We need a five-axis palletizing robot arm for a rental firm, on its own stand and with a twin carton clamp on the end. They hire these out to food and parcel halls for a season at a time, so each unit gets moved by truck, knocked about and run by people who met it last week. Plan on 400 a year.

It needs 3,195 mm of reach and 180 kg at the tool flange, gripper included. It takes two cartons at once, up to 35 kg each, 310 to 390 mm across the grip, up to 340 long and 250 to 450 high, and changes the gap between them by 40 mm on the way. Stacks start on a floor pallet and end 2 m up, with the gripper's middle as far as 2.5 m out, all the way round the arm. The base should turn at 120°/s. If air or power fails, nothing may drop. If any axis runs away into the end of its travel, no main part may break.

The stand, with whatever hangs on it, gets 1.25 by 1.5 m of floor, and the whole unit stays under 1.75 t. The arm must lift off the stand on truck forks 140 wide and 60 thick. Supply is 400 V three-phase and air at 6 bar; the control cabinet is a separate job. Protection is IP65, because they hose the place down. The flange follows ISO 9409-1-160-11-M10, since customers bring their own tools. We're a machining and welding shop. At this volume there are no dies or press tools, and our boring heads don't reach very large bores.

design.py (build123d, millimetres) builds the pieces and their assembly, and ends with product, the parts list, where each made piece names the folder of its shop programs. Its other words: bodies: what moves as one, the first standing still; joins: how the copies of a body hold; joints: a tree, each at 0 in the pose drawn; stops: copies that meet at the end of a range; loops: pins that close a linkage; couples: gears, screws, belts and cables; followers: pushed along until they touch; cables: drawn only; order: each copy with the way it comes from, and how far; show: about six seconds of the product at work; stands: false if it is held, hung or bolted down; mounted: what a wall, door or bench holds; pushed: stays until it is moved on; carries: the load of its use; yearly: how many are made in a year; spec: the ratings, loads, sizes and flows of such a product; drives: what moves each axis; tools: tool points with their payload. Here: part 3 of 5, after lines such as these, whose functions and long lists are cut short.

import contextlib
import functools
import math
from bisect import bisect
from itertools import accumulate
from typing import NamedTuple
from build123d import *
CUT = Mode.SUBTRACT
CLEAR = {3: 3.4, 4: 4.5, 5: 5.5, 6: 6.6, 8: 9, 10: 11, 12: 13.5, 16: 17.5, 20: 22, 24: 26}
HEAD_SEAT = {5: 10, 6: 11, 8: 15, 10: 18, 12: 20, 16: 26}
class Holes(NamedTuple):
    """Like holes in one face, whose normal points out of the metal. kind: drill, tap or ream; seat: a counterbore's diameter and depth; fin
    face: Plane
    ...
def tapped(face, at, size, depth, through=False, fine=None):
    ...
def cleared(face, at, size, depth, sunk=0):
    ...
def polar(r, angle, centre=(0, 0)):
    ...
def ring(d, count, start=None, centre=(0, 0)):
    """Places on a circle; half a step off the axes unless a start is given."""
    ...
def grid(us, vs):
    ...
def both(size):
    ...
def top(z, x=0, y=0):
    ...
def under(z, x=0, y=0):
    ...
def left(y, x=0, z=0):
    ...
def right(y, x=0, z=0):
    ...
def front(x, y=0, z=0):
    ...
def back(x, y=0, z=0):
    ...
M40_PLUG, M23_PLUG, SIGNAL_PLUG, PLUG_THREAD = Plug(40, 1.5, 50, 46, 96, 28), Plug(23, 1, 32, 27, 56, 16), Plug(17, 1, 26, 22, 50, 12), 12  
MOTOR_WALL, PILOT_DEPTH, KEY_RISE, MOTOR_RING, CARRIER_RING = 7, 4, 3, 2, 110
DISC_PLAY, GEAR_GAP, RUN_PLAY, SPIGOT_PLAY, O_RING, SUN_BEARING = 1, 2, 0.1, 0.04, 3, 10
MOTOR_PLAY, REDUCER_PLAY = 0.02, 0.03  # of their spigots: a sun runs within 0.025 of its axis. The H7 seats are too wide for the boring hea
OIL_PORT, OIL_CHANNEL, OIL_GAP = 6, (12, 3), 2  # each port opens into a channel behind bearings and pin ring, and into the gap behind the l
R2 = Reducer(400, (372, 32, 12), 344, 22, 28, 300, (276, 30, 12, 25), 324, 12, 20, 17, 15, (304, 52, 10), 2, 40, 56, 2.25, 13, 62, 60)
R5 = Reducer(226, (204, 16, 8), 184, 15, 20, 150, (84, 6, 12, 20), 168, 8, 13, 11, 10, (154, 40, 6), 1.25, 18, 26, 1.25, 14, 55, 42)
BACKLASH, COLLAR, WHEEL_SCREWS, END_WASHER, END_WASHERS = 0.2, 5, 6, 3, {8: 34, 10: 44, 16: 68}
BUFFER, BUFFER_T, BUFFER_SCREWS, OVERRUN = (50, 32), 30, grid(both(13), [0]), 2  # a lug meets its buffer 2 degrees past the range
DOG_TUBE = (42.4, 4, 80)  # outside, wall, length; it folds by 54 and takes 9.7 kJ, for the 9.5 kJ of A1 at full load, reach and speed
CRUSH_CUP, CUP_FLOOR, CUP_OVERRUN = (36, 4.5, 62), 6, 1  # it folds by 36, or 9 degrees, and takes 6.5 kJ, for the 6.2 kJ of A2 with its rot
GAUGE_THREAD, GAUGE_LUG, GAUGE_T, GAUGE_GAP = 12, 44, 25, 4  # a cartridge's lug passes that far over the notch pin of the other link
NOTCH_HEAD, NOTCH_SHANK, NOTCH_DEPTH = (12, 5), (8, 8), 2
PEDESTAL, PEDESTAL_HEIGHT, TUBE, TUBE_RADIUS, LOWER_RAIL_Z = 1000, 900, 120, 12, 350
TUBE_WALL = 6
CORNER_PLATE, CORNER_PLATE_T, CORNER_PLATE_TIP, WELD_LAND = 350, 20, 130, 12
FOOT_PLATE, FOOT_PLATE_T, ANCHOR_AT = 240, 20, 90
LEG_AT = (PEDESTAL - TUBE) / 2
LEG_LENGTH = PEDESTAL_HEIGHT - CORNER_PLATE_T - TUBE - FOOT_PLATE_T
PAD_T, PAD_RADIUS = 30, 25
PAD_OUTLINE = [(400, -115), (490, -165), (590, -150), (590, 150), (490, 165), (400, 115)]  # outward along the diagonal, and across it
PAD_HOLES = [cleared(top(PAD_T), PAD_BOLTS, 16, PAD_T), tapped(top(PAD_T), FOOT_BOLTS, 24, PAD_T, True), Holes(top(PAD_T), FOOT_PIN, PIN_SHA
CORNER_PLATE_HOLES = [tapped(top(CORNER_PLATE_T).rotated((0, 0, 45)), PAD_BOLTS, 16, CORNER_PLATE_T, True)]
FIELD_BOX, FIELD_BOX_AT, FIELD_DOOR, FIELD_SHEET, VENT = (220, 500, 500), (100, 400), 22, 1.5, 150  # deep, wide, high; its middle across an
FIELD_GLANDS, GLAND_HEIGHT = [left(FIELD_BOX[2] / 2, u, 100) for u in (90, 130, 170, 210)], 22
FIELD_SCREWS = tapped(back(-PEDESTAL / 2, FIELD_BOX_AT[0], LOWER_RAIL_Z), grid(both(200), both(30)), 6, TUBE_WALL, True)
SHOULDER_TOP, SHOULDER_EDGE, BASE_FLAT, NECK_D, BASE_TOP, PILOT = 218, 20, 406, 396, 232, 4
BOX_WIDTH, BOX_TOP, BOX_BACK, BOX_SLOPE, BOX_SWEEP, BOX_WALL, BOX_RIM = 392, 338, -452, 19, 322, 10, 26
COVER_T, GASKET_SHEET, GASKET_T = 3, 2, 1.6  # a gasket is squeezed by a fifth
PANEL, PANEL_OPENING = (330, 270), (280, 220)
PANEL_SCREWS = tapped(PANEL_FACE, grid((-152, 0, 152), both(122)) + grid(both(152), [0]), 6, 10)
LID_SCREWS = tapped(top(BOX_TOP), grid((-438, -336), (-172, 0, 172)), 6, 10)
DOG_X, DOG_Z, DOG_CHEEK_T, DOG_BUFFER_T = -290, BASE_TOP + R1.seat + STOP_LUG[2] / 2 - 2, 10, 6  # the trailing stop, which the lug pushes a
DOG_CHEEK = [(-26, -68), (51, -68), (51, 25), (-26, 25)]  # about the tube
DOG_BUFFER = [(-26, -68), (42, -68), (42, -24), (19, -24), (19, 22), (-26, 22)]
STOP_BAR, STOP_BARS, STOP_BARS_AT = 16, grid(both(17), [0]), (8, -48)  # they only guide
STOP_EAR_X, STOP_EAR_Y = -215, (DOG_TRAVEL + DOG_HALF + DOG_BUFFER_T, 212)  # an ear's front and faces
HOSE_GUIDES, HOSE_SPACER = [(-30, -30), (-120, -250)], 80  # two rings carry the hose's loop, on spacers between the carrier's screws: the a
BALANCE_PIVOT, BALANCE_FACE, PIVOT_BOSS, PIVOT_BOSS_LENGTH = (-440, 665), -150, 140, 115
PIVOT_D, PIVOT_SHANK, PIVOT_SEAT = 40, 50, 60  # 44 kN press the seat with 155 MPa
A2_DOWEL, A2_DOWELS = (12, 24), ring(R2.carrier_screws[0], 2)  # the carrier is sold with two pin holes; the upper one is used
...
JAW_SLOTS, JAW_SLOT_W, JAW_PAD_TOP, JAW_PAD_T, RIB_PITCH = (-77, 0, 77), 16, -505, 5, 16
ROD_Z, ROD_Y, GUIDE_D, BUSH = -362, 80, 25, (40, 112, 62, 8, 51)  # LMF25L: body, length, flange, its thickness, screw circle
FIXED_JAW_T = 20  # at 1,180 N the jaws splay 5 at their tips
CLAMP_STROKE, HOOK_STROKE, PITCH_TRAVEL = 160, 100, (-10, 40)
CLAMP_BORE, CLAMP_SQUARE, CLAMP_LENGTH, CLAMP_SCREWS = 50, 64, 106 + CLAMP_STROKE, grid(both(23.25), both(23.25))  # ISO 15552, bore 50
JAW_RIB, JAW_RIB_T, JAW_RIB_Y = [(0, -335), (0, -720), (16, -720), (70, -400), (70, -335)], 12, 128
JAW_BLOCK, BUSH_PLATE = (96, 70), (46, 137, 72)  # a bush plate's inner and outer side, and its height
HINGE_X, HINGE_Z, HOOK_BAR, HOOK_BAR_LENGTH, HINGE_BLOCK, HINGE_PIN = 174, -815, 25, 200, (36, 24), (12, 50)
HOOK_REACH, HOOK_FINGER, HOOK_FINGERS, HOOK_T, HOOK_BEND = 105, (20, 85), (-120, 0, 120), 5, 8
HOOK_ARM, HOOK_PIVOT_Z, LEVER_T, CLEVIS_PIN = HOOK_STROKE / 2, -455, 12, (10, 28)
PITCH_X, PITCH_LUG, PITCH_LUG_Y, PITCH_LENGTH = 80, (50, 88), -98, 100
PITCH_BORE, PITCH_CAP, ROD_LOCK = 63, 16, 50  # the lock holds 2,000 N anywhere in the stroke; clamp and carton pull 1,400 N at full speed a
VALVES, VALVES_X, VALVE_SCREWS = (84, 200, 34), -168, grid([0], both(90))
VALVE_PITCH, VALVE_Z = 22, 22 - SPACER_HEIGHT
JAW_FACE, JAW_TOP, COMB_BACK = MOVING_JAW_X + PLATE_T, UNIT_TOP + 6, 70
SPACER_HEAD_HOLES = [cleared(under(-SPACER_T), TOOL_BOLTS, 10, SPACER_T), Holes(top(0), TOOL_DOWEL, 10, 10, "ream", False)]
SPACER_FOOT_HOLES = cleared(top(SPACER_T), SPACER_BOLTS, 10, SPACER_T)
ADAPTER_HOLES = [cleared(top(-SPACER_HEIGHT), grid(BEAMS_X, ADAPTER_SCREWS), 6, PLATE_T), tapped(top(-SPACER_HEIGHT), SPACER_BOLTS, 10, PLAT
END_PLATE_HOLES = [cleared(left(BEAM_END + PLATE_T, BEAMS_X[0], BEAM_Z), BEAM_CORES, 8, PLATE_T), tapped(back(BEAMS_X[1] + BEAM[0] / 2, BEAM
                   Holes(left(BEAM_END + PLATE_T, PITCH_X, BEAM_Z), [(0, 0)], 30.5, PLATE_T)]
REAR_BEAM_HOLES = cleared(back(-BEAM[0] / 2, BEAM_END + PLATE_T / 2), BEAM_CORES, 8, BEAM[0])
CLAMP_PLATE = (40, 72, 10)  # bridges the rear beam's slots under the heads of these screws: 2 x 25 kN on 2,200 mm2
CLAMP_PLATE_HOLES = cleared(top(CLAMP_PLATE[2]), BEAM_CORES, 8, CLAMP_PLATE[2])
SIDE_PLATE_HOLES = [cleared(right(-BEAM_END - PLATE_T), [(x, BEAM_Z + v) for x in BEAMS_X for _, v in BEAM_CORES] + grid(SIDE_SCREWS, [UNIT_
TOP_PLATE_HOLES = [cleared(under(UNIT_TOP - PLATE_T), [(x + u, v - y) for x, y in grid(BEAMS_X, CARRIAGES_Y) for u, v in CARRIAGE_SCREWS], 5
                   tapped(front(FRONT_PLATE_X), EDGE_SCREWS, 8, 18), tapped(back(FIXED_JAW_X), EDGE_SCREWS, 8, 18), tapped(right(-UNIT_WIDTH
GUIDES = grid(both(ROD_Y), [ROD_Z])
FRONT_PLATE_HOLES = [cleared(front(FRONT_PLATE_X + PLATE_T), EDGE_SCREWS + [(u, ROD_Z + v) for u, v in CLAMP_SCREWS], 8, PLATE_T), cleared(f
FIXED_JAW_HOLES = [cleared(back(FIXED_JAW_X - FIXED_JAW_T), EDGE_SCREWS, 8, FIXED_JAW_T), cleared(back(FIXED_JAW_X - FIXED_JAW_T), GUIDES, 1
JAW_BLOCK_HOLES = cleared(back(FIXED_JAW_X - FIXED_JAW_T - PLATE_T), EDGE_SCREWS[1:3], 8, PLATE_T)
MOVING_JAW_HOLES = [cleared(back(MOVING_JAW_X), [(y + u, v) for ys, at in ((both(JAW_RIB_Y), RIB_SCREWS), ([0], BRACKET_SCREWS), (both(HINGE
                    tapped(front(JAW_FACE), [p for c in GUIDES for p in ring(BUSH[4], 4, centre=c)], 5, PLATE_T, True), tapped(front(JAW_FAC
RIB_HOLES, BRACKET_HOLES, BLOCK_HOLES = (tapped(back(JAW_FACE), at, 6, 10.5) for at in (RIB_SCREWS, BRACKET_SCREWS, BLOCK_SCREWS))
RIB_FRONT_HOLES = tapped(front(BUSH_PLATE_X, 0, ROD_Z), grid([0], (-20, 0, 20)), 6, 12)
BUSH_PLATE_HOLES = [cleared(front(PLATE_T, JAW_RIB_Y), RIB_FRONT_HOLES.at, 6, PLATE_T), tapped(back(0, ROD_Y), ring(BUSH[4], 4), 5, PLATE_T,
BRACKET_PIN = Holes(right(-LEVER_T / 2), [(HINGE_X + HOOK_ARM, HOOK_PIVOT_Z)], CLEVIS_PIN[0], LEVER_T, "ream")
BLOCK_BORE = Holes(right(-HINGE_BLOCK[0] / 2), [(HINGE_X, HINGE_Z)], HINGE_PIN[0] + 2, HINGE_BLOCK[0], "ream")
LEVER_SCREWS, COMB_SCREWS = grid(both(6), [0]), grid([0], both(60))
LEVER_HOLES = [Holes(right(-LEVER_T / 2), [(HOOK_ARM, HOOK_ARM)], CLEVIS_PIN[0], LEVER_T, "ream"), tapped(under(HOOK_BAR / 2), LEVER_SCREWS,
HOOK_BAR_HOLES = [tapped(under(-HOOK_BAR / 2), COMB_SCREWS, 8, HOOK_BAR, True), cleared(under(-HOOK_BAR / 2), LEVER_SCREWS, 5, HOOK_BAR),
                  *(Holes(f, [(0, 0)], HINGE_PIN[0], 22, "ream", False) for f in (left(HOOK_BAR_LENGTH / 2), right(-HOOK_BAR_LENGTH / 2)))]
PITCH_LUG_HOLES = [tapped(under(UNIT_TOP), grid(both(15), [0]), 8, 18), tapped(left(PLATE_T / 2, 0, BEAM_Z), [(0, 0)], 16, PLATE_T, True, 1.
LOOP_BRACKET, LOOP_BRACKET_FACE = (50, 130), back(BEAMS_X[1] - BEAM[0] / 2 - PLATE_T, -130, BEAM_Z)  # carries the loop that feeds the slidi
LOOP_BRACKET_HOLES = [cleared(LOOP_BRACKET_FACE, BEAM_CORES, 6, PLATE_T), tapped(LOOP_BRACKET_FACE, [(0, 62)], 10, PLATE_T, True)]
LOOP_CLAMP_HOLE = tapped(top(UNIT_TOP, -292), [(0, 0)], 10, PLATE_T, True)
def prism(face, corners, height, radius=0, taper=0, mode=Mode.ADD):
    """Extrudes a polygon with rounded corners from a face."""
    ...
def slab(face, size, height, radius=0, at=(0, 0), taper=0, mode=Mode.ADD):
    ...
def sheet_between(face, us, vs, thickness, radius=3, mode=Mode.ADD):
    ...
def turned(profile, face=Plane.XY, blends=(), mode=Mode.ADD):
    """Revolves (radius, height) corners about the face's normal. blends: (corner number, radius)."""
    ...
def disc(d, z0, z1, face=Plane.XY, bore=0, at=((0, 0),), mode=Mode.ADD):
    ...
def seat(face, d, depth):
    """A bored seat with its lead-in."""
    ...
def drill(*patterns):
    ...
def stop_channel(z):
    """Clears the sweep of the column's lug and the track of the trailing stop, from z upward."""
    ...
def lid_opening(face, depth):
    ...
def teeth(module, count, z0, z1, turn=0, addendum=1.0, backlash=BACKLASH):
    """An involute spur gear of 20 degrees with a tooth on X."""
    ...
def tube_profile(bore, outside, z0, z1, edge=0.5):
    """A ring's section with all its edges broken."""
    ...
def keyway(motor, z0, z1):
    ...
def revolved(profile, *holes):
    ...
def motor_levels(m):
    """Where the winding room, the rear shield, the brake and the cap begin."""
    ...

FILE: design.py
def resolver(m, turning):
    cap = motor_levels(m)[3]
    return revolved(tube_profile(*((m.journal - RUN_PLAY, m.journal + 16) if turning else (m.journal + 17, m.journal + 40)), cap + 2, cap + 18))


def ball_bearing(bore, outside, width):
    """Both rings with the row of balls between them."""
    a, b = (bore + RUN_PLAY) / 2, outside / 2
    with BuildPart() as bearing:
        with BuildSketch(Plane.XZ):
            with Locations(((a + b) / 2, width / 2)):
                Rectangle(b - a, width)
                Rectangle(0.44 * (b - a), width, mode=CUT)
                Circle(0.3 * (b - a))
        revolve(axis=Axis.Z)
    return bearing.part


def lip_seal(bore, outside, width):
    a, b = bore / 2, outside / 2
    return revolved([(a + 1, 0), (b, 0), (b, width), (b - 2, width), (b - 2, 2), (a + 3, 2), (a + 2.5, width - 1), (a + 0.5, width - 1), (a, width - 2), (a, width - 3)])


def o_ring(bore, cord):
    with BuildPart() as seal:
        Torus((bore + cord) / 2, cord / 2)
    return seal.part


def circular_plug(plug):
    bore, r, nut = plug.thread / 2, plug.d / 2, round(plug.length / 3)
    return revolved([(bore, 0), (r, 0), (r, nut), (r - 2, nut + 2), (r - 2, plug.length - 12), (plug.gland / 2, plug.length), (0, plug.length), (0, PLUG_THREAD + 1), (bore, PLUG_THREAD + 1)])


# ---------------------------------------------------------------- Bought cycloidal reducer
def case_holes(r):
    return cleared(under(r.gap), ring(*r.case_screws[:2]), r.case_screws[2], r.flange)


def carrier_threads(r):
    at = A2_CARRIER_HOLES.at if r is R2 else ring(*r.carrier_screws[:2])
    return [tapped(under(0), at, *r.carrier_screws[2:])] + [tapped(under(0), A5_OUTER_HOLES.at, 8, 16)] * (r is R5)


def oil_ports(r):
    """To fill and to drain."""
    return [tapped(face(side * (r.outside / 2 - 2), 0, r.gap + r.seal + OIL_GAP), [(0, 0)], 10, 10, fine=1) for face, side in ((left, 1), (right, -1))]


def spigot_ring(r):
    """The O-ring's height and bore."""
    return r.seat + 8, r.spigot - 1.6 * O_RING


def reducer_case(r):
    z, groove = spigot_ring(r)
    spigot = (r.spigot - REDUCER_PLAY) / 2
    with BuildPart() as case:
        turned([(r.bore / 2, r.gap), (r.outside / 2 - 2, r.gap), (r.outside / 2, r.gap + 2), (r.outside / 2, r.seat), (spigot, r.seat), (spigot, r.length - 2), (spigot - 1, r.length), (r.bore / 2, r.length)])
        disc(r.outside, z - 2, z + 2, bore=groove, mode=CUT)
        for h in oil_ports(r):
            disc(15, 0, 3, h.face, mode=CUT)
            disc(OIL_PORT, (r.bore - r.outside) / 2, 0, h.face, mode=CUT)
        slab(top(r.gap + r.seal - OIL_GAP), (OIL_CHANNEL[0], r.bore + 2 * OIL_CHANNEL[1]), r.length, 2, mode=CUT)  # from both ports to the oil room
        drill(case_holes(r), *oil_ports(r))
    return case.part


def reducer_seal(r):
    return lip_seal(r.carrier, r.bore, r.seal - OIL_GAP)


def pin_ring(r):
    with BuildPart() as pins:
        with BuildSketch(top(r.discs_from)):
            Circle(r.bore / 2)
            Circle(r.pins[0] / 2, mode=CUT)
            with PolarLocations(r.pins[0] / 2, r.pins[1]):
                Circle(r.pins[2] / 2)
        extrude(amount=r.discs_to - r.discs_from)
    return pins.part


def reducer_carrier(r, hollow=False):
    """Output flange and holding flange, tied by three posts through the discs."""
    race, pilot, land = r.bore / 2 - r.bearing, (r.carrier - REDUCER_PLAY) / 2, (r.carrier - SPIGOT_PLAY) / 2
    with BuildPart() as carrier:
        turned([(r.centre / 2, 0), (r.carrier / 2 - 1, 0), (pilot, 1), (pilot, PILOT), (land, PILOT + 1), (land, r.gap + r.seal - RUN_PLAY), (race, r.gap + r.seal - RUN_PLAY), (race, r.discs_from), (r.centre / 2, r.discs_from)])
        disc(r.cam - 2 * r.throw - 1, r.discs_from, r.discs_to, at=ring(r.crank_circle, 3))
        disc(2 * race, r.discs_to, r.length, bore=r.centre)
        disc(r.journal + RUN_PLAY, r.gap + r.seal + 3, r.length, at=ring(r.crank_circle, 3, 0), mode=CUT)
        sealed = r.centre + 7 if hollow else CARRIER_RING
        disc(sealed + 7, 0, 0.8 * O_RING, bore=sealed - 1, mode=CUT)  # for the face's O-ring
        drill(*carrier_threads(r))
        if r is R2:
            drill(A2_DOWEL_HOLES._replace(face=under(0), at=A2_DOWELS, depth=A2_DOWEL[1] / 2))
    return carrier.part


def cycloid_disc(r):
    circle, count, pin = r.pins

    def flank(t):
        centre = Vector(polar(circle / 2, t)) - Vector(polar(r.throw, count * t))
        return centre - (Vector(polar(circle / 2, t)) - Vector(polar(count * r.throw, count * t))).normalized() * (pin / 2 + 2 * RUN_PLAY)

    lobe, parts = 360 / (count - 1), (-0.08, 0.08, 0.24, 0.76, 0.92)
    with BuildPart() as plate:
        with BuildSketch():
            with BuildLine():
                add([Edge.make_three_point_arc(*(flank((k + f) * lobe) for f in (a, (a + b) / 2, b))) for k in range(count - 1) for a, b in zip(parts, parts[1:])])
            make_face()
            Circle(r.centre / 2, mode=CUT)
            with PolarLocations(r.crank_circle / 2, 6):
                Circle((r.cam + RUN_PLAY) / 2, mode=CUT)
        extrude(amount=r.disc, dir=(0, 0, 1))
    return plate.part


def disc_levels(r):
    """Each disc's underside, and the side that its cam throws to."""
    return (r.discs_from + DISC_PLAY, 1), (r.discs_to - DISC_PLAY - r.disc, -1)


def crankshaft(r):
    with BuildPart() as crank:
        disc(r.journal, r.gap + r.seal + 3 + RUN_PLAY, r.gears_to)
        for z, side in disc_levels(r):
            disc(r.cam, z, z + r.disc, at=[(side * r.throw, 0)])  # cam with its needle cage
        for z in (r.discs_from + k * (r.disc + DISC_PLAY) for k in range(3)):
            disc(r.cam + 2 * r.throw + 2, z + RUN_PLAY, z + DISC_PLAY - RUN_PLAY)  # thrust washer
        teeth(r.module, r.planet, r.length + GEAR_GAP, r.gears_to, 180 + 180 / r.planet, 0.7)
    return crank.part


def input_pinion(r, m, flange_z):
    """The sun on its stem, with a keyed socket for the motor, whose flange lies at flange_z."""
    way = 1 if flange_z < 0 else -1
    mouth, floor = flange_z + way * m.shoulder, flange_z + way * (m.tip + 1)
    with BuildPart() as sun:
        disc(m.shaft + 16, *sorted((mouth, floor + way * 8)))
        disc(r.module * (r.sun - 2.6), *sorted((floor, r.length + GEAR_GAP + r.gear / 2)))
        teeth(r.module, r.sun, r.length + GEAR_GAP, r.gears_to)
        disc(m.shaft, *sorted((mouth, floor)), mode=CUT)
        keyway(m, *sorted((mouth, floor)))
        disc(CLEAR[m.end_screw], min(flange_z, 0), max(flange_z, r.gears_to), mode=CUT)
    return sun.part


def wheel_threads(stage):
    return tapped(top(stage.wheel_at), ring(stage.circle, WHEEL_SCREWS, 180 / WHEEL_SCREWS + 180 / stage.wheel), stage.screw, 14, True)


def hollow_sun(r, stage):
    with BuildPart() as sun:
        teeth(r.module, r.sun, r.length + GEAR_GAP, r.gears_to)
        disc(stage.hub - SPIGOT_PLAY, r.gap + r.seal, stage.wheel_at + 10)
        disc(stage.circle + 2.5 * stage.screw, stage.wheel_at - 14, stage.wheel_at)
        disc(stage.hub + 4, r.gap + r.seal + 2 + SUN_BEARING + RUN_PLAY, r.discs_to + 2 - RUN_PLAY)  # the shoulder between its bearings
        disc(stage.sleeve[1] + 4, 0, stage.wheel_at + 10, mode=CUT)
        drill(wheel_threads(stage))
    return sun.part


# ---------------------------------------------------------------- Pedestal
def square_tube(face, length):
    slab(face, (TUBE, TUBE), length, TUBE_RADIUS)
    slab(face, (TUBE - 2 * TUBE_WALL,) * 2, length, TUBE_RADIUS - TUBE_WALL, mode=CUT)


RAIL_VENT = Holes(under(-TUBE / 2), [(0, 0)], 6, TUBE_WALL)
BOX_RAIL_HOLES = FIELD_SCREWS._replace(face=back(-TUBE / 2, FIELD_BOX_AT[0]))


def make_leg():
    with BuildPart() as leg:
        square_tube(top(0), LEG_LENGTH)
    return leg.part


def make_top_rail():
    with BuildPart() as rail:
        square_tube(left(-PEDESTAL / 2), PEDESTAL)
        prism(top(-TUBE), [(TUBE / 2, -PEDESTAL / 2), (TUBE / 2, PEDESTAL / 2), (-LEG_AT, 0)], 2 * TUBE, mode=Mode.INTERSECT)  # the mitres
        drill(RAIL_VENT)
    return rail.part


def make_lower_rail(*holes):
    with BuildPart() as rail:
        square_tube(left(TUBE - PEDESTAL / 2), PEDESTAL - 2 * TUBE)
        drill(RAIL_VENT, *holes)
    return rail.part


def make_box_rail():
    return make_lower_rail(BOX_RAIL_HOLES)


def make_corner_plate():
    edge, inner, tip = PEDESTAL / 2 - WELD_LAND, PEDESTAL / 2 - CORNER_PLATE, PEDESTAL / 2 - CORNER_PLATE_TIP
    with BuildPart() as plate:
        prism(top(0), [(edge, edge), (inner, edge), (inner, tip), (tip, inner), (edge, inner)], CORNER_PLATE_T, 6)
        drill(*CORNER_PLATE_HOLES)
    return plate.part


def make_foot_plate():
    with BuildPart() as plate:
        slab(top(0), (FOOT_PLATE, FOOT_PLATE), FOOT_PLATE_T, 15)
        disc(CLEAR[20], 0, FOOT_PLATE_T, at=grid(both(ANCHOR_AT), both(ANCHOR_AT)) + [(0, 0)], mode=CUT)  # M20 floor anchors, and the leg's vent
    return plate.part


def make_base_pad():
    with BuildPart() as pad:
        prism(top(0), PAD_OUTLINE, PAD_T, PAD_RADIUS)
        drill(*PAD_HOLES)
    return pad.part


def make_field_box():
    deep, wide, high = FIELD_BOX
    with BuildPart() as box:
        slab(top(0), (wide, high), deep - FIELD_DOOR, 4)
        slab(top(FIELD_SHEET), (wide - 2 * FIELD_SHEET, high - 2 * FIELD_SHEET), deep, 2.5, mode=CUT)
        vent = back(-wide / 2, high / 2 - 125, (deep - FIELD_DOOR) / 2)
        slab(vent, (VENT, VENT), 8, 6)
        for k in range(-3, 4):
            slab(vent.offset(2), (9, VENT - 30), 6, at=(17 * k, 0), mode=CUT)
        for face in FIELD_GLANDS:
            disc(24, 0, GLAND_HEIGHT, face)
        disc(CLEAR[6], 0, FIELD_SHEET, at=FIELD_SCREWS.at, mode=CUT)
    return box.part


def make_field_box_door():
    deep, wide, high = FIELD_BOX
    with BuildPart() as door:
        slab(top(deep - FIELD_DOOR), (wide, high), FIELD_DOOR, 4)
        chamfer(door.faces().sort_by(Axis.Z)[-1].edges(), 2)
        slab(top(deep - FIELD_DOOR), (wide - 2 * FIELD_SHEET, high - 2 * FIELD_SHEET), FIELD_DOOR - 2, 2.5, mode=CUT)
        disc(28, deep, deep + 8, at=[(40 - wide / 2, v) for v in both(high / 3)])  # cam locks
    return door.part


# ---------------------------------------------------------------- Covers, connectors, small fittings
def socket_screws(size):
    u, v, wide, high = size
    return cleared(top(COVER_T, u, v), grid(both(wide / 2 - 5.5), both(high / 2 - 5)), 4, COVER_T)


STANDOFF_HOLES = Holes(top(COVER_T, *BOARD_AT), BOARD_POSTS, STANDOFF[0], COVER_T)
BOARD_BOX_SCREWS = cleared(top(COVER_T, *BOARD_AT), BOARD_BOX_HOLES[0].at, 4, COVER_T)


def make_connector_panel():
    with BuildPart() as panel:
        slab(top(0), PANEL, COVER_T, 12)
        for _, (u, v, wide, high) in PANEL_SOCKETS:
            slab(top(0, u, v), (wide - 8, high - 31), COVER_T, 3, mode=CUT)
        disc(COUPLING_D + 0.5, 0, COVER_T, at=PANEL_PORTS, mode=CUT)
        disc(CLEAR[6], 0, COVER_T, at=PANEL_SCREWS.at, mode=CUT)
        disc(CLEAR[8], 0, COVER_T, at=[EARTH_STUD], mode=CUT)
        drill(*(socket_screws(size) for _, size in PANEL_SOCKETS), STANDOFF_HOLES, BOARD_BOX_SCREWS)
    return panel.part


def make_panel_gasket():
    with BuildPart() as gasket:
        slab(top(0), PANEL, GASKET_SHEET, 12)
        slab(top(0), PANEL_OPENING, GASKET_SHEET, 15, mode=CUT)
        disc(CLEAR[6], 0, GASKET_SHEET, at=PANEL_SCREWS.at, mode=CUT)
    return gasket.part


def lid_sheet(thickness):
    sheet_between(top(0), (BOX_BACK, STOP_EAR_X), both(BOX_WIDTH / 2), thickness, 20)
    stop_channel(0)
    disc(CLEAR[6], 0, thickness, at=LID_SCREWS.at, mode=CUT)


def make_box_lid():
    with BuildPart() as lid:
        lid_sheet(COVER_T)
    return lid.part


def make_lid_gasket():
    with BuildPart() as gasket:
        lid_sheet(GASKET_SHEET)
        lid_opening(top(0), GASKET_SHEET)
    return gasket.part


def make_resolver_board():
    with BuildPart() as board:
        slab(top(0), BOARD, BOARD_T)
        disc(3.2, 0, BOARD_T, at=BOARD_POSTS, mode=CUT)
    return board.part


def make_board_box():
    with BuildPart() as box:
        slab(top(0), BOARD_BOX[:2], BOARD_BOX[2], 8)
        slab(top(0), BOARD_ROOM[:2], BOARD_ROOM[2], 9, mode=CUT)
        drill(*BOARD_BOX_HOLES)
    return box.part


def make_board_box_gasket():
    with BuildPart() as gasket:
        slab(top(0), BOARD_BOX[:2], GASKET_SHEET, 8)
        slab(top(0), BOARD_ROOM[:2], GASKET_SHEET, 9, mode=CUT)
        disc(CLEAR[4], 0, GASKET_SHEET, at=BOARD_BOX_HOLES[0].at, mode=CUT)
    return gasket.part


def make_lead_socket():
    """It comes from inside the board box; z = 0 is the box's outer face."""
    d, high, deep = LEAD_SOCKET
    wall = BOARD_BOX[2] - BOARD_ROOM[2]
    with BuildPart() as socket:
        hexagon(19, -wall - deep, -wall)
        disc(d, -wall, high)
        disc(12, high, high + 9)
    return socket.part


def make_lead_plug():
    r, length = LEAD_PLUG[0] / 2, LEAD_PLUG[1]
    return revolved([(6, 0), (r, 0), (r, 16), (r - 1, 17), (r - 1, length - 10), (5, length), (0, length), (0, 10), (6, 10)])


def port_cover(opening, screws):
    with BuildPart() as cover:
        disc(opening + 2 * PORT_RIM - 2, 0, COVER_T, bore=FITTING_THREAD + 0.5)
        disc(CLEAR[6], 0, COVER_T, at=screws.at, mode=CUT)
    return cover.part


def make_shoulder_cover():
    return port_cover(LINK_PORTS[0][2], LINK_PORT_SCREWS[0])


def make_elbow_cover():
    return port_cover(LINK_PORTS[1][2], LINK_PORT_SCREWS[1])


def make_forearm_cover():
    return port_cover(FOREARM_PORTS[0][2], FOREARM_PORT_SCREWS[0])


def make_bulkhead_plate():
    with BuildPart() as plate:
        prism(top(0), BULKHEAD, BULKHEAD_T, 10)
        disc(COUPLING_D + 0.5, 0, BULKHEAD_T, at=BULKHEAD_PORTS, mode=CUT)
        disc(CLEAR[8], 0, BULKHEAD_T, at=BULKHEAD_SCREWS.at, mode=CUT)
    return plate.part


def make_tail_bracket():
    with BuildPart() as bracket:
        prism(top(0), TAIL_BRACKET, TAIL_BRACKET_T, 8)
        disc(CLEAR[10], 0, TAIL_BRACKET_T, at=[*TAIL_BRACKET_SCREWS.at, TAIL_POST_AT], mode=CUT)
    return bracket.part


TAIL_POST_HOLES = [tapped(face, [(0, 0)], 10, 25) for face in (under(0), top(TAIL_POST[1]))]


def make_tail_post():
    with BuildPart() as post:
        disc(TAIL_POST[0], 0, TAIL_POST[1])
        drill(*TAIL_POST_HOLES)
    return post.part


BUFFER_SLEEVE = (6.4, 9)  # its hole is 3% under size
BUFFER_HOLES = Holes(top(BUFFER_T), BUFFER_SCREWS, BUFFER_SLEEVE[1] - 0.3, BUFFER_T, seat=(HEAD_SEAT[6], BUFFER_T - 6))
DOG_GUIDES = [(STOP_BARS_AT[0] + u, STOP_BARS_AT[1]) for u, _ in STOP_BARS]
DOG_CHEEK_HOLES, DOG_BUFFER_HOLES = Holes(top(DOG_CHEEK_T), DOG_GUIDES, STOP_BAR + 0.5, DOG_CHEEK_T), Holes(top(DOG_BUFFER_T), DOG_GUIDES, STOP_BAR - 0.5, DOG_BUFFER_T)


def make_stop_buffer():
    with BuildPart() as buffer:
        slab(top(0), BUFFER, BUFFER_T, 4)
        drill(BUFFER_HOLES)
    return buffer.part


def make_dog_buffer():
    with BuildPart() as buffer:
        prism(top(0), DOG_BUFFER, DOG_BUFFER_T, 4)
        drill(DOG_BUFFER_HOLES)
    return buffer.part


def make_dog_cheek():
    with BuildPart() as cheek:
        prism(top(0), DOG_CHEEK, DOG_CHEEK_T, 3)
        drill(DOG_CHEEK_HOLES)
        disc(DOG_CHEEK_T, 0, DOG_CHEEK_T, at=[(10, 0)], mode=CUT)  # vents the tube, beside the lug's tip
    return cheek.part


def make_dog_tube():
    d, wall, length = DOG_TUBE
    with BuildPart() as tube:
        disc(d, *both(length / 2), bore=d - 2 * wall)
    return tube.part


def cup_profile():
    outside, bore, length = CRUSH_CUP[0] / 2, CRUSH_CUP[0] / 2 - CRUSH_CUP[1], CRUSH_CUP[2]
    return [(CLEAR[8] / 2, 0), (outside - 0.5, 0), (outside, 0.5), (outside, length - 4), (outside - 2, length), (bore, length), (bore, CUP_FLOOR), (CLEAR[8] / 2, CUP_FLOOR)]


def make_crush_cup():
    """Its bevelled rim starts the first fold."""
    return revolved(cup_profile())


def stop_bar_profile():
    r, end = (STOP_BAR - SPIGOT_PLAY) / 2, STOP_EAR_Y[1] - 1
    return [(0, -end), (r - 1, -end), (r, 2 - end), (r, end - 2), (r - 1, end), (0, end)]


def make_stop_bar():
    return revolved(stop_bar_profile())


def notch_pin_profile():
    head, shank = NOTCH_HEAD[0] / 2, NOTCH_SHANK[0] / 2 + 0.02  # press fit
    return [(0, -NOTCH_SHANK[1]), (shank - 0.5, -NOTCH_SHANK[1]), (shank, 1 - NOTCH_SHANK[1]), (shank, 0), (head, 0), (head, NOTCH_HEAD[1]), (0, NOTCH_HEAD[1])]


def make_notch_pin():
    """Its vee runs along X, which is set toward the joint's axis."""
    d, high = NOTCH_HEAD
    with BuildPart() as pin:
        turned(notch_pin_profile())
        prism(front(-d), [(-NOTCH_DEPTH - 1, high + 1), (0, high - NOTCH_DEPTH), (NOTCH_DEPTH + 1, high + 1)], 2 * d, mode=CUT)
    return pin.part


def make_gauge_holder():
    half, inner, outer = GAUGE_HOLDER[0] / 2, -GAUGE_HOLDER_R, -GAUGE_HOLDER_R - GAUGE_T
    with BuildPart() as holder:
        prism(GAUGE_HOLDER_SCREWS.face, [(outer, -half), (inner + 4, -half), (inner, -10), (inner, 10), (inner + 4, half), (outer, half)], -GAUGE_HOLDER[1], 4)
        drill(GAUGE_HOLDER_SCREWS, A6_GAUGE)
    return holder.part


def panel_socket(size):
    _, _, wide, high = size
    with BuildPart() as socket:
        slab(top(0), (wide, high), 5, 4)
        slab(top(5), (wide - 4, high - 24), 22, 4)
        slab(top(0), (wide - 9, high - 32), -18, 3)  # the contact insert
        disc(CLEAR[4], 0, 5, at=socket_screws(size).at, mode=CUT)
    return socket.part


def plug_hood(size, top_entry=False):
    _, _, wide, high = size
    with BuildPart() as hood:
        slab(top(27), (wide, high - 22), 72, 6, taper=2)
        fillet(hood.faces().sort_by(Axis.Z)[-1].edges(), 3)
        disc(wide - 11, -6, 26, top(99) if top_entry else right(11 - high / 2, 0, 68))
    return hood.part


def hexagon(flats, z0, z1, mode=Mode.ADD):
    prism(top(z0), ring(flats / math.cos(math.radians(30)), 6, 0), z1 - z0, mode=mode)


def make_coupling():
    with BuildPart() as coupling:
        hexagon(27, 0, 8)
        turned([(0, -40), (8, -40), (8, -18), (COUPLING_D / 2, -16), (COUPLING_D / 2, 0), (12, 8), (12, 44), (8, 54), (0, 54)])
    return coupling.part


def make_core_plug():
    r, high = CORE_PLUG[0] / 2, CORE_PLUG[1]
    return revolved([(0, 0), (r - 1, 0), (r, 1), (r, high), (r - 2, high), (r - 2, 2), (0, 2)])


def make_blanking_plug():
    """Its skirt is squeezed by 1 a side."""
    r = SIGHT_HOLE[1] / 2
    return revolved([(0, -2), (r - 5, -2), (r - 5, -12), (r - 1, -12), (r + 1, -9), (r + 1, 0), (r + 3, 0), (r + 2, 2), (0, 3)])


def blank_plate(size):
    with BuildPart() as plate:
        slab(top(0), size, 1, 4)
    return plate.part


def make_conduit_fitting():
    with BuildPart() as fitting:
        disc(FITTING_THREAD, -12, 0)
        hexagon(58, 0, 8)
        disc(54, 8, 30)
        disc(BUNDLE + 1, -12, 30, mode=CUT)
        disc(CONDUITS["Harness"] + 1, 6, 30, mode=CUT)
    return fitting.part


def harness_grommet(bore, hole, length):
    """Its outside is squeezed by 1 a side."""
    return revolved(tube_profile(bore, hole + 2, 0, length, 2))


def holder_rise(kind):
    return HOLDER_FOOT + CONDUITS[kind] / 2 + 1


def conduit_holder(kind):
    with BuildPart() as holder:
        disc(10, -14, 0)
        disc(36, 0, HOLDER_FOOT - 4)
        disc(CONDUITS[kind] + 17, -22, 22, front(0, 0, holder_rise(kind)), bore=CONDUITS[kind] + 1)
    return holder.part


def make_hose_spacer():
    with BuildPart() as spacer:
        disc(10, -14, 0)
        hexagon(17, 0, HOSE_SPACER)
        disc(10, HOSE_SPACER - 20, HOSE_SPACER, mode=CUT)
    return spacer.part


def make_gauge_cartridge():
    """Its sprung pin is drawn back, as it stands until the zeroing probe is screwed on."""
    with BuildPart() as gauge:
        turned([(0, -GAUGE_T - 1.5), (1.5, -GAUGE_T), (GAUGE_THREAD / 2, -GAUGE_T), (GAUGE_THREAD / 2, 0), (0, 0)])
        hexagon(17, 0, 6)
        disc(15, 6, 22)
    return gauge.part


def make_level_plug():
    with BuildPart() as plug:  # DIN 906
        disc(22, -10, 0)
        hexagon(10, -5, 0, CUT)
    return plug.part


def screw_plug(size, length):
    with BuildPart() as plug:  # DIN 908
        disc(size, -length, 0)
        disc(size + 4, 0, 3)
        hexagon(size / 2, -3, 3, CUT)
    return plug.part


# ---------------------------------------------------------------- Counterbalance
def stud(z, way, length=STUD_LENGTH):
    """From the axis round a threaded stud and its relief to the shoulder at z."""
    end, root = z + way * length, STUD / 2 - 2.2
    return [(0, end), (STUD / 2 - 2, end), (STUD / 2, end - way * 2), (STUD / 2, z + way * 6), (root, z + way * 6), (root, z)]


def foot_profile():
    rim, high, bore, tube = CYLINDER_FOOT[0] / 2, CYLINDER_FOOT[1], BALANCE_BORE / 2 - 0.03, CYLINDER_FOOT[1] - TUBE_SEAT
    return [*stud(0, -1, EYE_GAP + STUD_LENGTH), (rim - 1, 0), (rim, 1), (rim, tube - 1), (rim - 1, tube), (bore, tube), (bore, high - 1), (bore - 1, high), (0, high)]


def rod_profile():
    r = BALANCE_ROD / 2 - 0.02
    return [*stud(0, -1), (r - 1, 0), (r, 3), (r, ROD_LENGTH - 3), (r - 1, ROD_LENGTH), *stud(ROD_LENGTH, 1)[::-1]]


def piston_grooves():
    """Root radius, start and end."""
    return [(root / 2, z, z + width) for (root, width), z in ((GUIDE_BAND, GUIDE_BANDS[0]), (PISTON_SEAL, (PISTON_T - PISTON_SEAL[1]) / 2), (GUIDE_BAND, GUIDE_BANDS[1]))]


def piston_profile():
    r = BALANCE_BORE / 2 - 0.2
    return [(0, 0), (r - 1, 0), (r, 1), *(corner for root, z0, z1 in piston_grooves() for corner in ((r, z0), (root, z0), (root, z1), (r, z1))), (r, PISTON_T - 1), (r - 1, PISTON_T), (0, PISTON_T)]


def barrel_profile():
    a, b, groove, z = BALANCE_BORE / 2, BALANCE_TUBE / 2 - 0.02, BALANCE_TUBE / 2 - 1.6, BARREL_LENGTH - HEAD_SOCKET / 2
    return [(a, 2), (a + 1, 0), (b - 0.5, 0), (b, 0.5), (b, z - 1.3), (groove, z - 1.3), (groove, z + 1.3), (b, z + 1.3), (b, BARREL_LENGTH - 0.5), (b - 0.5, BARREL_LENGTH), (a + 1, BARREL_LENGTH), (a, BARREL_LENGTH - 2)]


PIVOT_OUT = BALANCE_FACE - BALANCE_Y - EYE_BEARING[2] / 2


def pivot_profile():
    a, r, shank, collar, end = CLEAR[16] / 2, PIVOT_D / 2 - 0.01, PIVOT_SHANK / 2 - 0.01, PIVOT_COLLAR / 2, PIVOT_OUT + EYE_BEARING[2] - 0.5
    return [(a, 2 - PIVOT_SEAT), (shank - 1, 2 - PIVOT_SEAT), (shank, 3 - PIVOT_SEAT), (shank, 0), (collar, 0), (collar, PIVOT_OUT - 1), (PIVOT_D / 2 + 3.5, PIVOT_OUT), (r, PIVOT_OUT), (r, end - 1), (r - 1, end), (a, end)]


def make_balance_foot():
    with BuildPart() as foot:
        turned(foot_profile())
        for holes in FOOT_THREADS + FOOT_GALLERIES:
            drill(holes)
    return foot.part


def make_breather():
    size, length, cap, high = BREATHER
    with BuildPart() as breather:
        disc(size, -length, 0)
        hexagon(17, 0, 8)
        turned([(0, 8), (cap / 2, 8), (cap / 2, high), (0, high)], blends=[(2, 4)])
        disc(BREATHER_WAY, -length, high - 4, mode=CUT)
    return breather.part


def make_balance_rod():
    return revolved(rod_profile())


def make_balance_piston():
    return revolved(piston_profile(), PISTON_THREAD)


def make_guide_band():
    """Cut from tape and wrapped into its groove; oil passes the gap to the seal."""
    with BuildPart() as band:
        disc(BALANCE_BORE - 0.06, 0.1, GUIDE_BAND[1] - 0.1, bore=GUIDE_BAND[0])
        slab(top(0, BALANCE_BORE / 2), (10, 2), GUIDE_BAND[1], mode=CUT)
    return band.part


def make_balance_barrel():
    return revolved(barrel_profile())


def make_pivot_pin():
    return revolved(pivot_profile())


def eye_outline():
    with BuildSketch() as outline:
        Circle(EYE_D / 2)
        Rectangle(EYE_REACH, EYE_NECK, align=(Align.MIN, Align.CENTER))
        fillet(outline.vertices().filter_by_position(Axis.X, 1, EYE_D / 2), 20)
    return outline.sketch


def make_balance_eye():
    with BuildPart() as eye:
        extrude(eye_outline(), EYE_WIDTH / 2, both=True)
        seat(top(EYE_WIDTH / 2), EYE_BORE, EYE_WIDTH)
        drill(EYE_THREAD)
    return eye.part

def manifold_outline():
    long, wide = MANIFOLD[0] / 2, MANIFOLD[1] / 2
    half = [(long, -MANIFOLD_END / 2), (long, MANIFOLD_END / 2), (wide, wide), (-wide, wide)]
    with BuildSketch() as outline:
        Polygon(*half, *((-u, -v) for u, v in half), align=None)
        fillet(outline.vertices(), 8)
    return outline.sketch


def make_balance_head():
    with BuildPart() as head:
        extrude(manifold_outline(), MANIFOLD[2])
        seat(under(0), BALANCE_TUBE, HEAD_SOCKET)
        seat(under(HEAD_SOCKET), GLAND[0], GLAND[1] - HEAD_SOCKET)
        seat(top(MANIFOLD[2]), *WIPER)
        disc(ROD_PASSAGE, 0, MANIFOLD[2], mode=CUT)
        drill(MANIFOLD_TIES, MANIFOLD_PORTS, MANIFOLD_GAUGE, *MANIFOLD_PLUGS)
        drill(*MANIFOLD_GALLERIES)
    return head.part


def make_accumulator():
    d, length = ACCUMULATOR
    with BuildPart() as vessel:
        turned([(4, -12), (9, -12), (9, 0), (17, 0), (17, 18), (d / 2, 18), (d / 2, length), (16, length), (16, length + 18), (0, length + 18), (0, length - 6), (d / 2 - 6, length - 6), (d / 2 - 6, 24), (4, 24)],
               blends=[(5, 44), (6, 44), (11, 38), (12, 38)])
    return vessel.part


def make_pressure_gauge():
    with BuildPart() as gauge:
        disc(10, -8, 0)
        hexagon(14, 0, 10)
        disc(40, 10, 32)
    return gauge.part


# ---------------------------------------------------------------- Gripper
def spacer_head_profile():
    bore, rim, pilot, high = SPACER_BORE / 2, SPACER_HEAD / 2, (FLANGE_PILOT[0] - SPIGOT_PLAY) / 2, FLANGE_PILOT[1] - 1
    return [(bore, 1 - SPACER_T), (bore + 1, -SPACER_T), (rim - 1, -SPACER_T), (rim, 1 - SPACER_T), (rim, -1), (rim - 1, 0), (pilot, 0), (pilot, high - 1), (pilot - 1, high), (bore + 1, high), (bore, high - 1)]


def make_spacer_head():
    return revolved(spacer_head_profile(), *SPACER_HEAD_HOLES)


def make_spacer_tube():
    with BuildPart() as tube:
        disc(SPACER_TUBE, *both(SPACER_HEIGHT / 2 - SPACER_T), bore=SPACER_TUBE - 2 * SPACER_WALL)
        with BuildSketch(front(0)):
            SlotOverall(SPACER_WINDOW[1], SPACER_WINDOW[0], rotation=90)
        extrude(amount=SPACER_TUBE, mode=CUT)
    return tube.part


def make_spacer_foot():
    with BuildPart() as foot:
        disc(SPACER_FOOT, 0, SPACER_T, bore=SPACER_BORE)
        disc(DRIVER_HOLE, -SPACER_T, 0, under(0), at=TOOL_BOLTS, mode=CUT)
        drill(SPACER_FOOT_HOLES)
    return foot.part


def make_adapter_plate():
    with BuildPart() as plate:
        sheet_between(top(BEAM_TOP), (BEAMS_X[1] - BEAM[0] / 2, BEAMS_X[0] + BEAM[0] / 2), both(ADAPTER_WIDTH / 2), PLATE_T, 10)
        disc(SPACER_BORE, BEAM_TOP, -SPACER_HEIGHT, mode=CUT)
        disc(DRIVER_HOLE, -PLATE_T, 0, under(BEAM_TOP), at=TOOL_BOLTS, mode=CUT)
        sheet_between(top(BEAM_TOP), (128, 210), both(100), PLATE_T, 20, CUT)
        drill(*ADAPTER_HOLES)
    return plate.part


def beam_section():
    """The 40 x 80 profile with six slots of 8."""
    mouth, lip, width, depth = SLOT
    slot = [(mouth / 2, 0), (mouth / 2, lip), (width / 2, lip), (width / 2, lip + 3), (mouth / 2, depth)]
    with BuildSketch() as profile:
        RectangleRounded(*BEAM, 4)
        with Locations(Location((0, -BEAM[1] / 2), 0), Location((0, BEAM[1] / 2), 180), *(Location((side * BEAM[0] / 2, v), side * 90) for side in (-1, 1) for _, v in BEAM_CORES)):
            Polygon(*slot, *((-u, v) for u, v in slot[::-1]), align=None, mode=CUT)
        with Locations(*BEAM_CORES):
            Circle(3.4, mode=CUT)  # the core size of M8
        RectangleRounded(32, 14, 3, mode=CUT)
    return profile.sketch


def beam_threads(end):
    return [tapped(face, BEAM_CORES, 8, 20, True) for face in (right(-BEAM_END), left(end))]


def make_front_beam(end=BEAM_END, *holes):
    with BuildPart() as beam:
        extrude(left(-BEAM_END) * beam_section(), BEAM_END + end)
        drill(*beam_threads(end), *holes)
    return beam.part


def make_rear_beam():
    return make_front_beam(REAR_BEAM_END, REAR_BEAM_HOLES)


def make_beam_cap():
    with BuildPart() as cap:
        slab(top(0), BEAM, COVER_T, 4)
        disc(CLEAR[8], 0, COVER_T, at=BEAM_CORES, mode=CUT)
    return cap.part


def make_clamp_plate():
    with BuildPart() as plate:
        slab(top(0), CLAMP_PLATE[:2], CLAMP_PLATE[2], 4)
        drill(CLAMP_PLATE_HOLES)
    return plate.part


def bar_threads(places, size):
    return tapped(top(0), grid([0], places), size, 7, True)


def slot_bar(places, size):
    """A strip nut for the T-slot; its top lies under the lips."""
    with BuildPart() as bar:
        prism(right(places[-1] + 15), [(-9, 0), (-9, -2.8), (-4.5, -7), (4.5, -7), (9, -2.8), (9, 0)], places[-1] - places[0] + 30)
        drill(bar_threads(places, size))
    return bar.part


RAIL_HOLES = Holes(under(-RAIL[2]), grid([0], RAIL_SCREWS), 6, RAIL[2], seat=(9.5, 8.5))
CARRIAGE_THREADS = tapped(under(-CARRIAGE[2]), CARRIAGE_SCREWS, 5, 7)


def make_guide_rail():
    with BuildPart() as rail:
        slab(top(0), RAIL[:2], -RAIL[2])
        for x in both(RAIL[0] / 2):
            slab(top(-7, x), (5, RAIL[1]), -5, mode=CUT)
        drill(RAIL_HOLES)
    return rail.part


def make_carriage():
    with BuildPart() as carriage:
        slab(top(-CARRIAGE[2]), CARRIAGE[:2], CARRIAGE[2] - 4.5, 2)
        slab(top(0), (RAIL[0] + RUN_PLAY, RAIL[1]), -RAIL[2] - RUN_PLAY / 2, mode=CUT)
        for x in both(RAIL[0] / 2):
            slab(top(-7 - RUN_PLAY / 2, x), (4, CARRIAGE[1]), RUN_PLAY - 5)
        drill(CARRIAGE_THREADS)
    return carriage.part


def make_end_plate():
    with BuildPart() as plate:
        sheet_between(left(BEAM_END, 0, BEAM_Z), (BEAMS_X[1] + BEAM[0] / 2, BEAMS_X[0] + BEAM[0] / 2), both(BEAM[1] / 2), PLATE_T)
        with BuildSketch(left(BEAM_END, -145, BEAM_Z)):
            SlotOverall(70, 34)
        extrude(amount=PLATE_T, mode=CUT)
        drill(*END_PLATE_HOLES)
    return plate.part


def make_side_plate():
    rear, low = BEAMS_X[1] - BEAM[0] / 2, UNIT_TOP - PLATE_T - 6
    with BuildPart() as plate:
        prism(right(-BEAM_END), [(rear, BEAM_TOP), (rear, BEAM_BOTTOM), (270, BEAM_BOTTOM), (300, low), (SIDE_PLATE_END, low), (SIDE_PLATE_END, BEAM_BOTTOM), (SIDE_PLATE_END - 30, BEAM_TOP)], PLATE_T, 6)
        with BuildSketch(right(-BEAM_END, 335, -255)):
            SlotOverall(60, 30)
        extrude(amount=PLATE_T, mode=CUT)
        drill(*SIDE_PLATE_HOLES)
    return plate.part


def make_top_plate():
    with BuildPart() as plate:
        sheet_between(top(UNIT_TOP), (FIXED_JAW_X, FRONT_PLATE_X), both(UNIT_WIDTH / 2), -PLATE_T)
        for y in both(UNIT_WIDTH / 2):
            slab(top(UNIT_TOP, 0, y), (DRIVER_HOLE + 10, 16), -PLATE_T, 6, mode=CUT)  # lets the key pass to the flange
        drill(*TOP_PLATE_HOLES, LOOP_CLAMP_HOLE)
    return plate.part


def make_front_plate():
    half, low = UNIT_WIDTH / 2, FRONT_PLATE_BOTTOM
    with BuildPart() as plate:
        prism(front(FRONT_PLATE_X), [(-half, JAW_TOP), (-half, low + 22), (22 - half, low), (half - 22, low), (half, low + 22), (half, JAW_TOP)], PLATE_T, 4)
        drill(*FRONT_PLATE_HOLES)
    return plate.part


def jaw(x, bottom, upper, thickness=PLATE_T):
    sheet_between(front(x), both(JAW_WIDTH / 2), (bottom, upper), thickness, 10)
    with BuildSketch(front(x, 0, (JAW_PAD_TOP + bottom) / 2 + 15)) as slots:
        with Locations(*grid(JAW_SLOTS, [0])):
            SlotOverall(JAW_PAD_TOP - bottom - 50, JAW_SLOT_W, rotation=90)
    extrude(slots.sketch, thickness, mode=CUT)


def make_fixed_jaw():
    with BuildPart() as plate:
        jaw(FIXED_JAW_X - FIXED_JAW_T, FIXED_JAW_BOTTOM, JAW_TOP, FIXED_JAW_T)
        drill(*FIXED_JAW_HOLES)
    return plate.part


def make_moving_jaw():
    with BuildPart() as plate:
        jaw(MOVING_JAW_X, *MOVING_JAW_Z)
        disc(BUSH[0] + 1, 0, PLATE_T, front(MOVING_JAW_X), at=GUIDES, mode=CUT)
        drill(*MOVING_JAW_HOLES)
    return plate.part


def make_jaw_block():
    with BuildPart() as block:
        sheet_between(back(FIXED_JAW_X - FIXED_JAW_T), both(JAW_BLOCK[0] / 2), (JAW_TOP - JAW_BLOCK[1], JAW_TOP), PLATE_T, 8)
        drill(JAW_BLOCK_HOLES)
    return block.part


def jaw_pad(bottom, screws=()):
    """Ribbed rubber matting; its back lies on x = 0."""
    with BuildPart() as pad:
        with BuildSketch(right(JAW_WIDTH / 2 - 3)):
            with Locations((0, JAW_PAD_TOP)):
                Rectangle(JAW_PAD_T - 2, JAW_PAD_TOP - bottom - 4, align=(Align.MIN, Align.MAX))
            with Locations(*grid([0], range(JAW_PAD_TOP, bottom + RIB_PITCH - 2, -RIB_PITCH))):
                Rectangle(JAW_PAD_T, RIB_PITCH - 6, align=(Align.MIN, Align.MAX))
        extrude(amount=JAW_WIDTH - 6)
        if screws:
            disc(CLEAR[3], 0, JAW_PAD_T, front(0), at=screws, mode=CUT)
    return pad.part


def make_jaw_rib():
    with BuildPart() as rib:
        prism(right(JAW_RIB_T / 2, JAW_FACE), JAW_RIB, JAW_RIB_T, 2)
        drill(RIB_HOLES, RIB_FRONT_HOLES)
    return rib.part


def make_bush_plate():
    with BuildPart() as plate:
        sheet_between(front(0), BUSH_PLATE[:2], both(BUSH_PLATE[2] / 2), PLATE_T, 6)
        disc(BUSH[0] + 1, 0, PLATE_T, front(0, ROD_Y), mode=CUT)
        drill(*BUSH_PLATE_HOLES)
    return plate.part


GUIDE_THREADS = [tapped(face, [(0, 0)], 10, 20) for face in (back(FIXED_JAW_X), front(FRONT_PLATE_X))]


def make_guide_rod():
    with BuildPart() as rod:
        disc(GUIDE_D, FIXED_JAW_X, FRONT_PLATE_X, front(0))
        drill(*GUIDE_THREADS)
    return rod.part


def make_linear_bush():
    d, length, flange, thick, circle = BUSH
    with BuildPart() as bush:
        disc(d, thick - length, 0, bore=GUIDE_D + 0.05)
        disc(flange, 0, thick, bore=GUIDE_D + 0.05)
        disc(CLEAR[5], 0, thick, at=ring(circle, 4), mode=CUT)
    return bush.part


def make_hinge_block():
    wide, high = HINGE_BLOCK
    with BuildPart() as block:
        with BuildSketch(right(wide / 2, HINGE_X, HINGE_Z)):
            Circle(high / 2)
            Rectangle(HINGE_X - JAW_FACE, high, align=(Align.MAX, Align.CENTER))
        extrude(amount=wide)
        drill(BLOCK_BORE, BLOCK_HOLES)
    return block.part


def make_hook_bar():
    with BuildPart() as bar:
        Box(HOOK_BAR, HOOK_BAR_LENGTH, HOOK_BAR)
        drill(*HOOK_BAR_HOLES)
    return bar.part


def make_hook_comb():
    upper, lower = -HOOK_BAR / 2, -HOOK_BAR / 2 - HOOK_T
    with BuildPart() as comb:
        side = [(-HOOK_BAR / 2, HOOK_BAR_LENGTH / 2 - 3), (HOOK_BAR, HOOK_BAR_LENGTH / 2 - 3), (2 * HOOK_BAR, JAW_WIDTH / 2), (COMB_BACK, JAW_WIDTH / 2)]
        prism(top(lower), side + [(u, -v) for u, v in side[::-1]], HOOK_T, 3)
        for y in HOOK_FINGERS:
            with BuildSketch(right(y + HOOK_FINGER[0] / 2)) as finger:
                Polygon((COMB_BACK, upper), (COMB_BACK, lower), (HOOK_REACH - HOOK_T, lower), (HOOK_REACH - HOOK_T, upper - HOOK_FINGER[1]), (HOOK_REACH, upper - HOOK_FINGER[1]), (HOOK_REACH, upper), align=None)
                fillet(finger.vertices().sort_by_distance((HOOK_REACH - HOOK_T, lower, 0))[0], HOOK_BEND)
                fillet(finger.vertices().sort_by_distance((HOOK_REACH, upper, 0))[0], HOOK_BEND + HOOK_T)
            extrude(amount=HOOK_FINGER[0])
        disc(CLEAR[8], lower, upper, at=COMB_SCREWS, mode=CUT)
        disc(CLEAR[5], lower, upper, at=LEVER_SCREWS, mode=CUT)
    return comb.part


def make_hook_lever():
    half = HOOK_BAR / 2
    with BuildPart() as lever:
        prism(right(LEVER_T / 2), [(-half, half), (half + 8, half), (HOOK_ARM + 11, HOOK_ARM - 6), (HOOK_ARM + 11, HOOK_ARM + 11), (HOOK_ARM - 6, HOOK_ARM + 11), (half + 6, 36), (-half, 34)], LEVER_T, 3)
        drill(*LEVER_HOLES)
    return lever.part


def make_cylinder_bracket():
    tip = HINGE_X + HOOK_ARM + 11
    with BuildPart() as bracket:
        prism(right(LEVER_T / 2, 0, HOOK_PIVOT_Z), [(JAW_FACE, -30), (JAW_FACE + 25, -30), (tip, -10), (tip, 10), (JAW_FACE + 25, 30), (JAW_FACE, 30)], LEVER_T, 4)
        drill(BRACKET_PIN, BRACKET_HOLES)
    return bracket.part


def make_pitch_lug():
    with BuildPart() as lug:
        sheet_between(right(PLATE_T / 2), both(PITCH_LUG[0] / 2), (UNIT_TOP, UNIT_TOP + PITCH_LUG[1]), PLATE_T)
        drill(*PITCH_LUG_HOLES)
    return lug.part


def make_loop_bracket():
    wide, high = LOOP_BRACKET
    with BuildPart() as bracket:
        sheet_between(LOOP_BRACKET_FACE, both(wide / 2), (-BEAM[1] / 2, high - BEAM[1] / 2), -PLATE_T, 4)
        drill(*LOOP_BRACKET_HOLES)
    return bracket.part


# Bought air cylinders: the rod runs out along +z.
AIR_PISTON, AIR_CAP, CLEVIS = 20, 40, (20, 26, 30)  # piston length, rear cap, and a clevis's thickness, width and throat
CLAMP_THREADS = tapped(under(0), CLAMP_SCREWS, 8, 18)
CLAMP_REACH, HOOK_LENGTH, PITCH_REACH = FRONT_PLATE_X - JAW_FACE, HOOK_PIVOT_Z - HINGE_Z - HOOK_ARM, BEAM_END - UNIT_Y - PITCH_LUG_Y - PLATE_T / 2
CLAMP_STUD, PITCH_STUD = 32, 28  # rod threads M16x1.5
FITTING = (13, 18)  # two push-in fittings, and the switches' plug between them
CLAMP_EXTENSION = CLAMP_REACH - CLAMP_LENGTH - 37  # the rod is ordered that much longer than the 37 of ISO 15552
AIR_THREADS, CHECK_VALVE = {"Clamp": ("G1/4", 13.16, 1.337, 9), "Hook": ("G1/8", 9.73, 0.907, 7)}, (18, 30)  # each cylinder's port: name, diameter, pitch, length; a check valve's flats and height
CLAMP_PORTS, HOOK_PORTS, PITCH_PORTS = [right(-28, 0, z) for z in (15, 150, CLAMP_LENGTH - 15)], [front(16, 0, z) for z in (54, 135, 216)], [back(-33, 0, z) for z in (8, 50, PITCH_LENGTH - 8, PITCH_LENGTH + ROD_LOCK / 2)]


def air_bore(bore, rod, floor, stroke, end, ports):
    for port in ports:
        disc(FITTING[0], 0, FITTING[1], port)
    disc(bore, floor, floor + stroke + AIR_PISTON, mode=CUT)
    disc(rod + RUN_PLAY, floor, end, mode=CUT)


def valve_seat(kind, port):
    _, d, pitch, length = AIR_THREADS[kind]
    return tapped(port.offset(FITTING[1]), [(0, 0)], d, length + 2, fine=pitch)


def valve_boss(kind, port):
    disc(round(AIR_THREADS[kind][1]) + 8, 0, FITTING[1], port)
    drill(valve_seat(kind, port))


def check_valve(kind):
    """It shuts the air in behind the piston until its pilot line, from the rod side, has pressure."""
    (flats, high), (_, d, _, length) = CHECK_VALVE, AIR_THREADS[kind]
    with BuildPart() as valve:
        disc(d, -length, 0)
        hexagon(flats, 0, high - 10)
        disc(FITTING[0], 0, high)
        disc(9, 0, flats, front(0, 0, high / 3))
    return valve.part


def air_piston(bore, rod, z, end):
    disc(bore - RUN_PLAY, z, z + AIR_PISTON)
    disc(rod, z, end)


def clevis(z, way):
    thick, wide, throat = CLEVIS
    with BuildPart() as fork:
        disc(thick, *both(wide / 2), left(0, 0, z))
        slab(top(z), (thick, wide), way * (throat + 10))
        slab(top(z - way * thick), (thick, LEVER_T + 0.4), way * (thick + throat), mode=CUT)
        disc(CLEVIS_PIN[0] + 0.06, *both(wide / 2), left(0, 0, z), mode=CUT)
    add(fork.part)


def make_clamp_cylinder():
    with BuildPart() as barrel:
        slab(top(0), (CLAMP_SQUARE - 4,) * 2, CLAMP_LENGTH, 12)
        for z in (0, CLAMP_LENGTH - 30):
            slab(top(z), (CLAMP_SQUARE,) * 2, 30, 6)
        disc(40, CLAMP_LENGTH, CLAMP_LENGTH + 28)
        air_bore(CLAMP_BORE, 20, AIR_CAP, CLAMP_STROKE, CLAMP_REACH, CLAMP_PORTS)
        valve_boss("Clamp", CLAMP_PORTS[0])
        drill(CLAMP_THREADS)
    return barrel.part


def make_clamp_piston():
    with BuildPart() as piston:
        air_piston(CLAMP_BORE, 20, AIR_CAP, CLAMP_REACH)
        disc(16, CLAMP_REACH, CLAMP_REACH + CLAMP_STUD)
    return piston.part


def make_hook_cylinder():
    with BuildPart() as barrel:
        clevis(0, 1)
        turned([(0, 38), (21, 38), (21, 70), (18, 70), (18, 200), (21, 200), (21, 232), (13, 232), (13, 250), (0, 250)])
        air_bore(32, 12, 2 * AIR_CAP - 2, HOOK_STROKE, HOOK_LENGTH, HOOK_PORTS)
        valve_boss("Hook", HOOK_PORTS[0])
    return barrel.part


def make_hook_piston():
    with BuildPart() as piston:
        air_piston(32, 12, 2 * AIR_CAP - 2, HOOK_LENGTH - CLEVIS[2] - 5)
        clevis(HOOK_LENGTH, -1)
    return piston.part


def make_pitch_cylinder():
    tube, cap, end = PITCH_BORE / 2 + 2, PITCH_BORE / 2 + 4, PITCH_LENGTH + ROD_LOCK
    with BuildPart() as barrel:
        turned([(0, -28), (15, -28), (15, 0), (cap, 0), (cap, PITCH_CAP), (tube, PITCH_CAP), (tube, PITCH_LENGTH - PITCH_CAP), (cap, PITCH_LENGTH - PITCH_CAP), (cap, end - 2), (cap - 2, end), (0, end)])
        air_bore(PITCH_BORE, 20, PITCH_CAP, PITCH_TRAVEL[1] - PITCH_TRAVEL[0], PITCH_REACH, PITCH_PORTS)
    return barrel.part


def make_pitch_piston():
    with BuildPart() as piston:
        air_piston(PITCH_BORE, 20, PITCH_CAP + PITCH_TRAVEL[1], PITCH_REACH)
        disc(16, PITCH_REACH, PITCH_REACH + PITCH_STUD)
    return piston.part


def make_valve_terminal():
    deep, wide, high = VALVES
    with BuildPart() as valves:
        slab(top(0), (deep, wide), 8, 4)
        for k in range(-3, 4):
            slab(top(8, 0, VALVE_PITCH * k), (deep - 6, 20), high - 8, 2)
        disc(CLEAR[6], 0, 8, at=VALVE_SCREWS, mode=CUT)
    return valves.part


# ---------------------------------------------------------------- Standard parts
CAP_HEAD = {3: (5.5, 2.5), 4: (7, 3), 5: (8.5, 4), 6: (10, 5), 8: (13, 6), 10: (16, 8), 12: (18, 10), 16: (24, 14)}
HEX_HEAD = {10: (16, 6.4), 16: (24, 10), 24: (36, 15)}


def cap_screw(size, length):
    head, key = CAP_HEAD[size]
    with BuildPart() as screw:
        disc(size, -length, 0)
        disc(head, 0, size)
        hexagon(key, 0.45 * size, size, CUT)
    return screw.part


def make_pad_screw():
    with BuildPart() as screw:  # ISO 7380 M3x8
        turned([(0, -8), (1.5, -8), (1.5, 0), (2.85, 0), (2.85, 0.4), (1.5, 1.65), (0, 1.65)])
        hexagon(2, 0.6, 2, CUT)
    return screw.part


def hex_bolt(size, length):
    with BuildPart() as bolt:
        disc(size, -length, 0)
        hexagon(HEX_HEAD[size][0], 0, HEX_HEAD[size][1])
    return bolt.part


def nut(size, flats, height):
    with BuildPart() as piece:
        hexagon(flats, 0, height)
        disc(size, 0, height, mode=CUT)
    return piece.part


def plain_ring(bore, outside, z1, z0=0):
    with BuildPart() as piece:
        disc(outside, z0, z1, bore=bore)
    return piece.part


def grooved_pin(d, length, start, end):
    with BuildPart() as pin:
        add(dowel(d, length))
        disc(d + 0.08, start, end)
    return pin.part


def dowel(d, length):
    return revolved([(0, 0), (d / 2 - 1, 0), (d / 2, 1), (d / 2, length - 1), (d / 2 - 1, length), (0, length)])
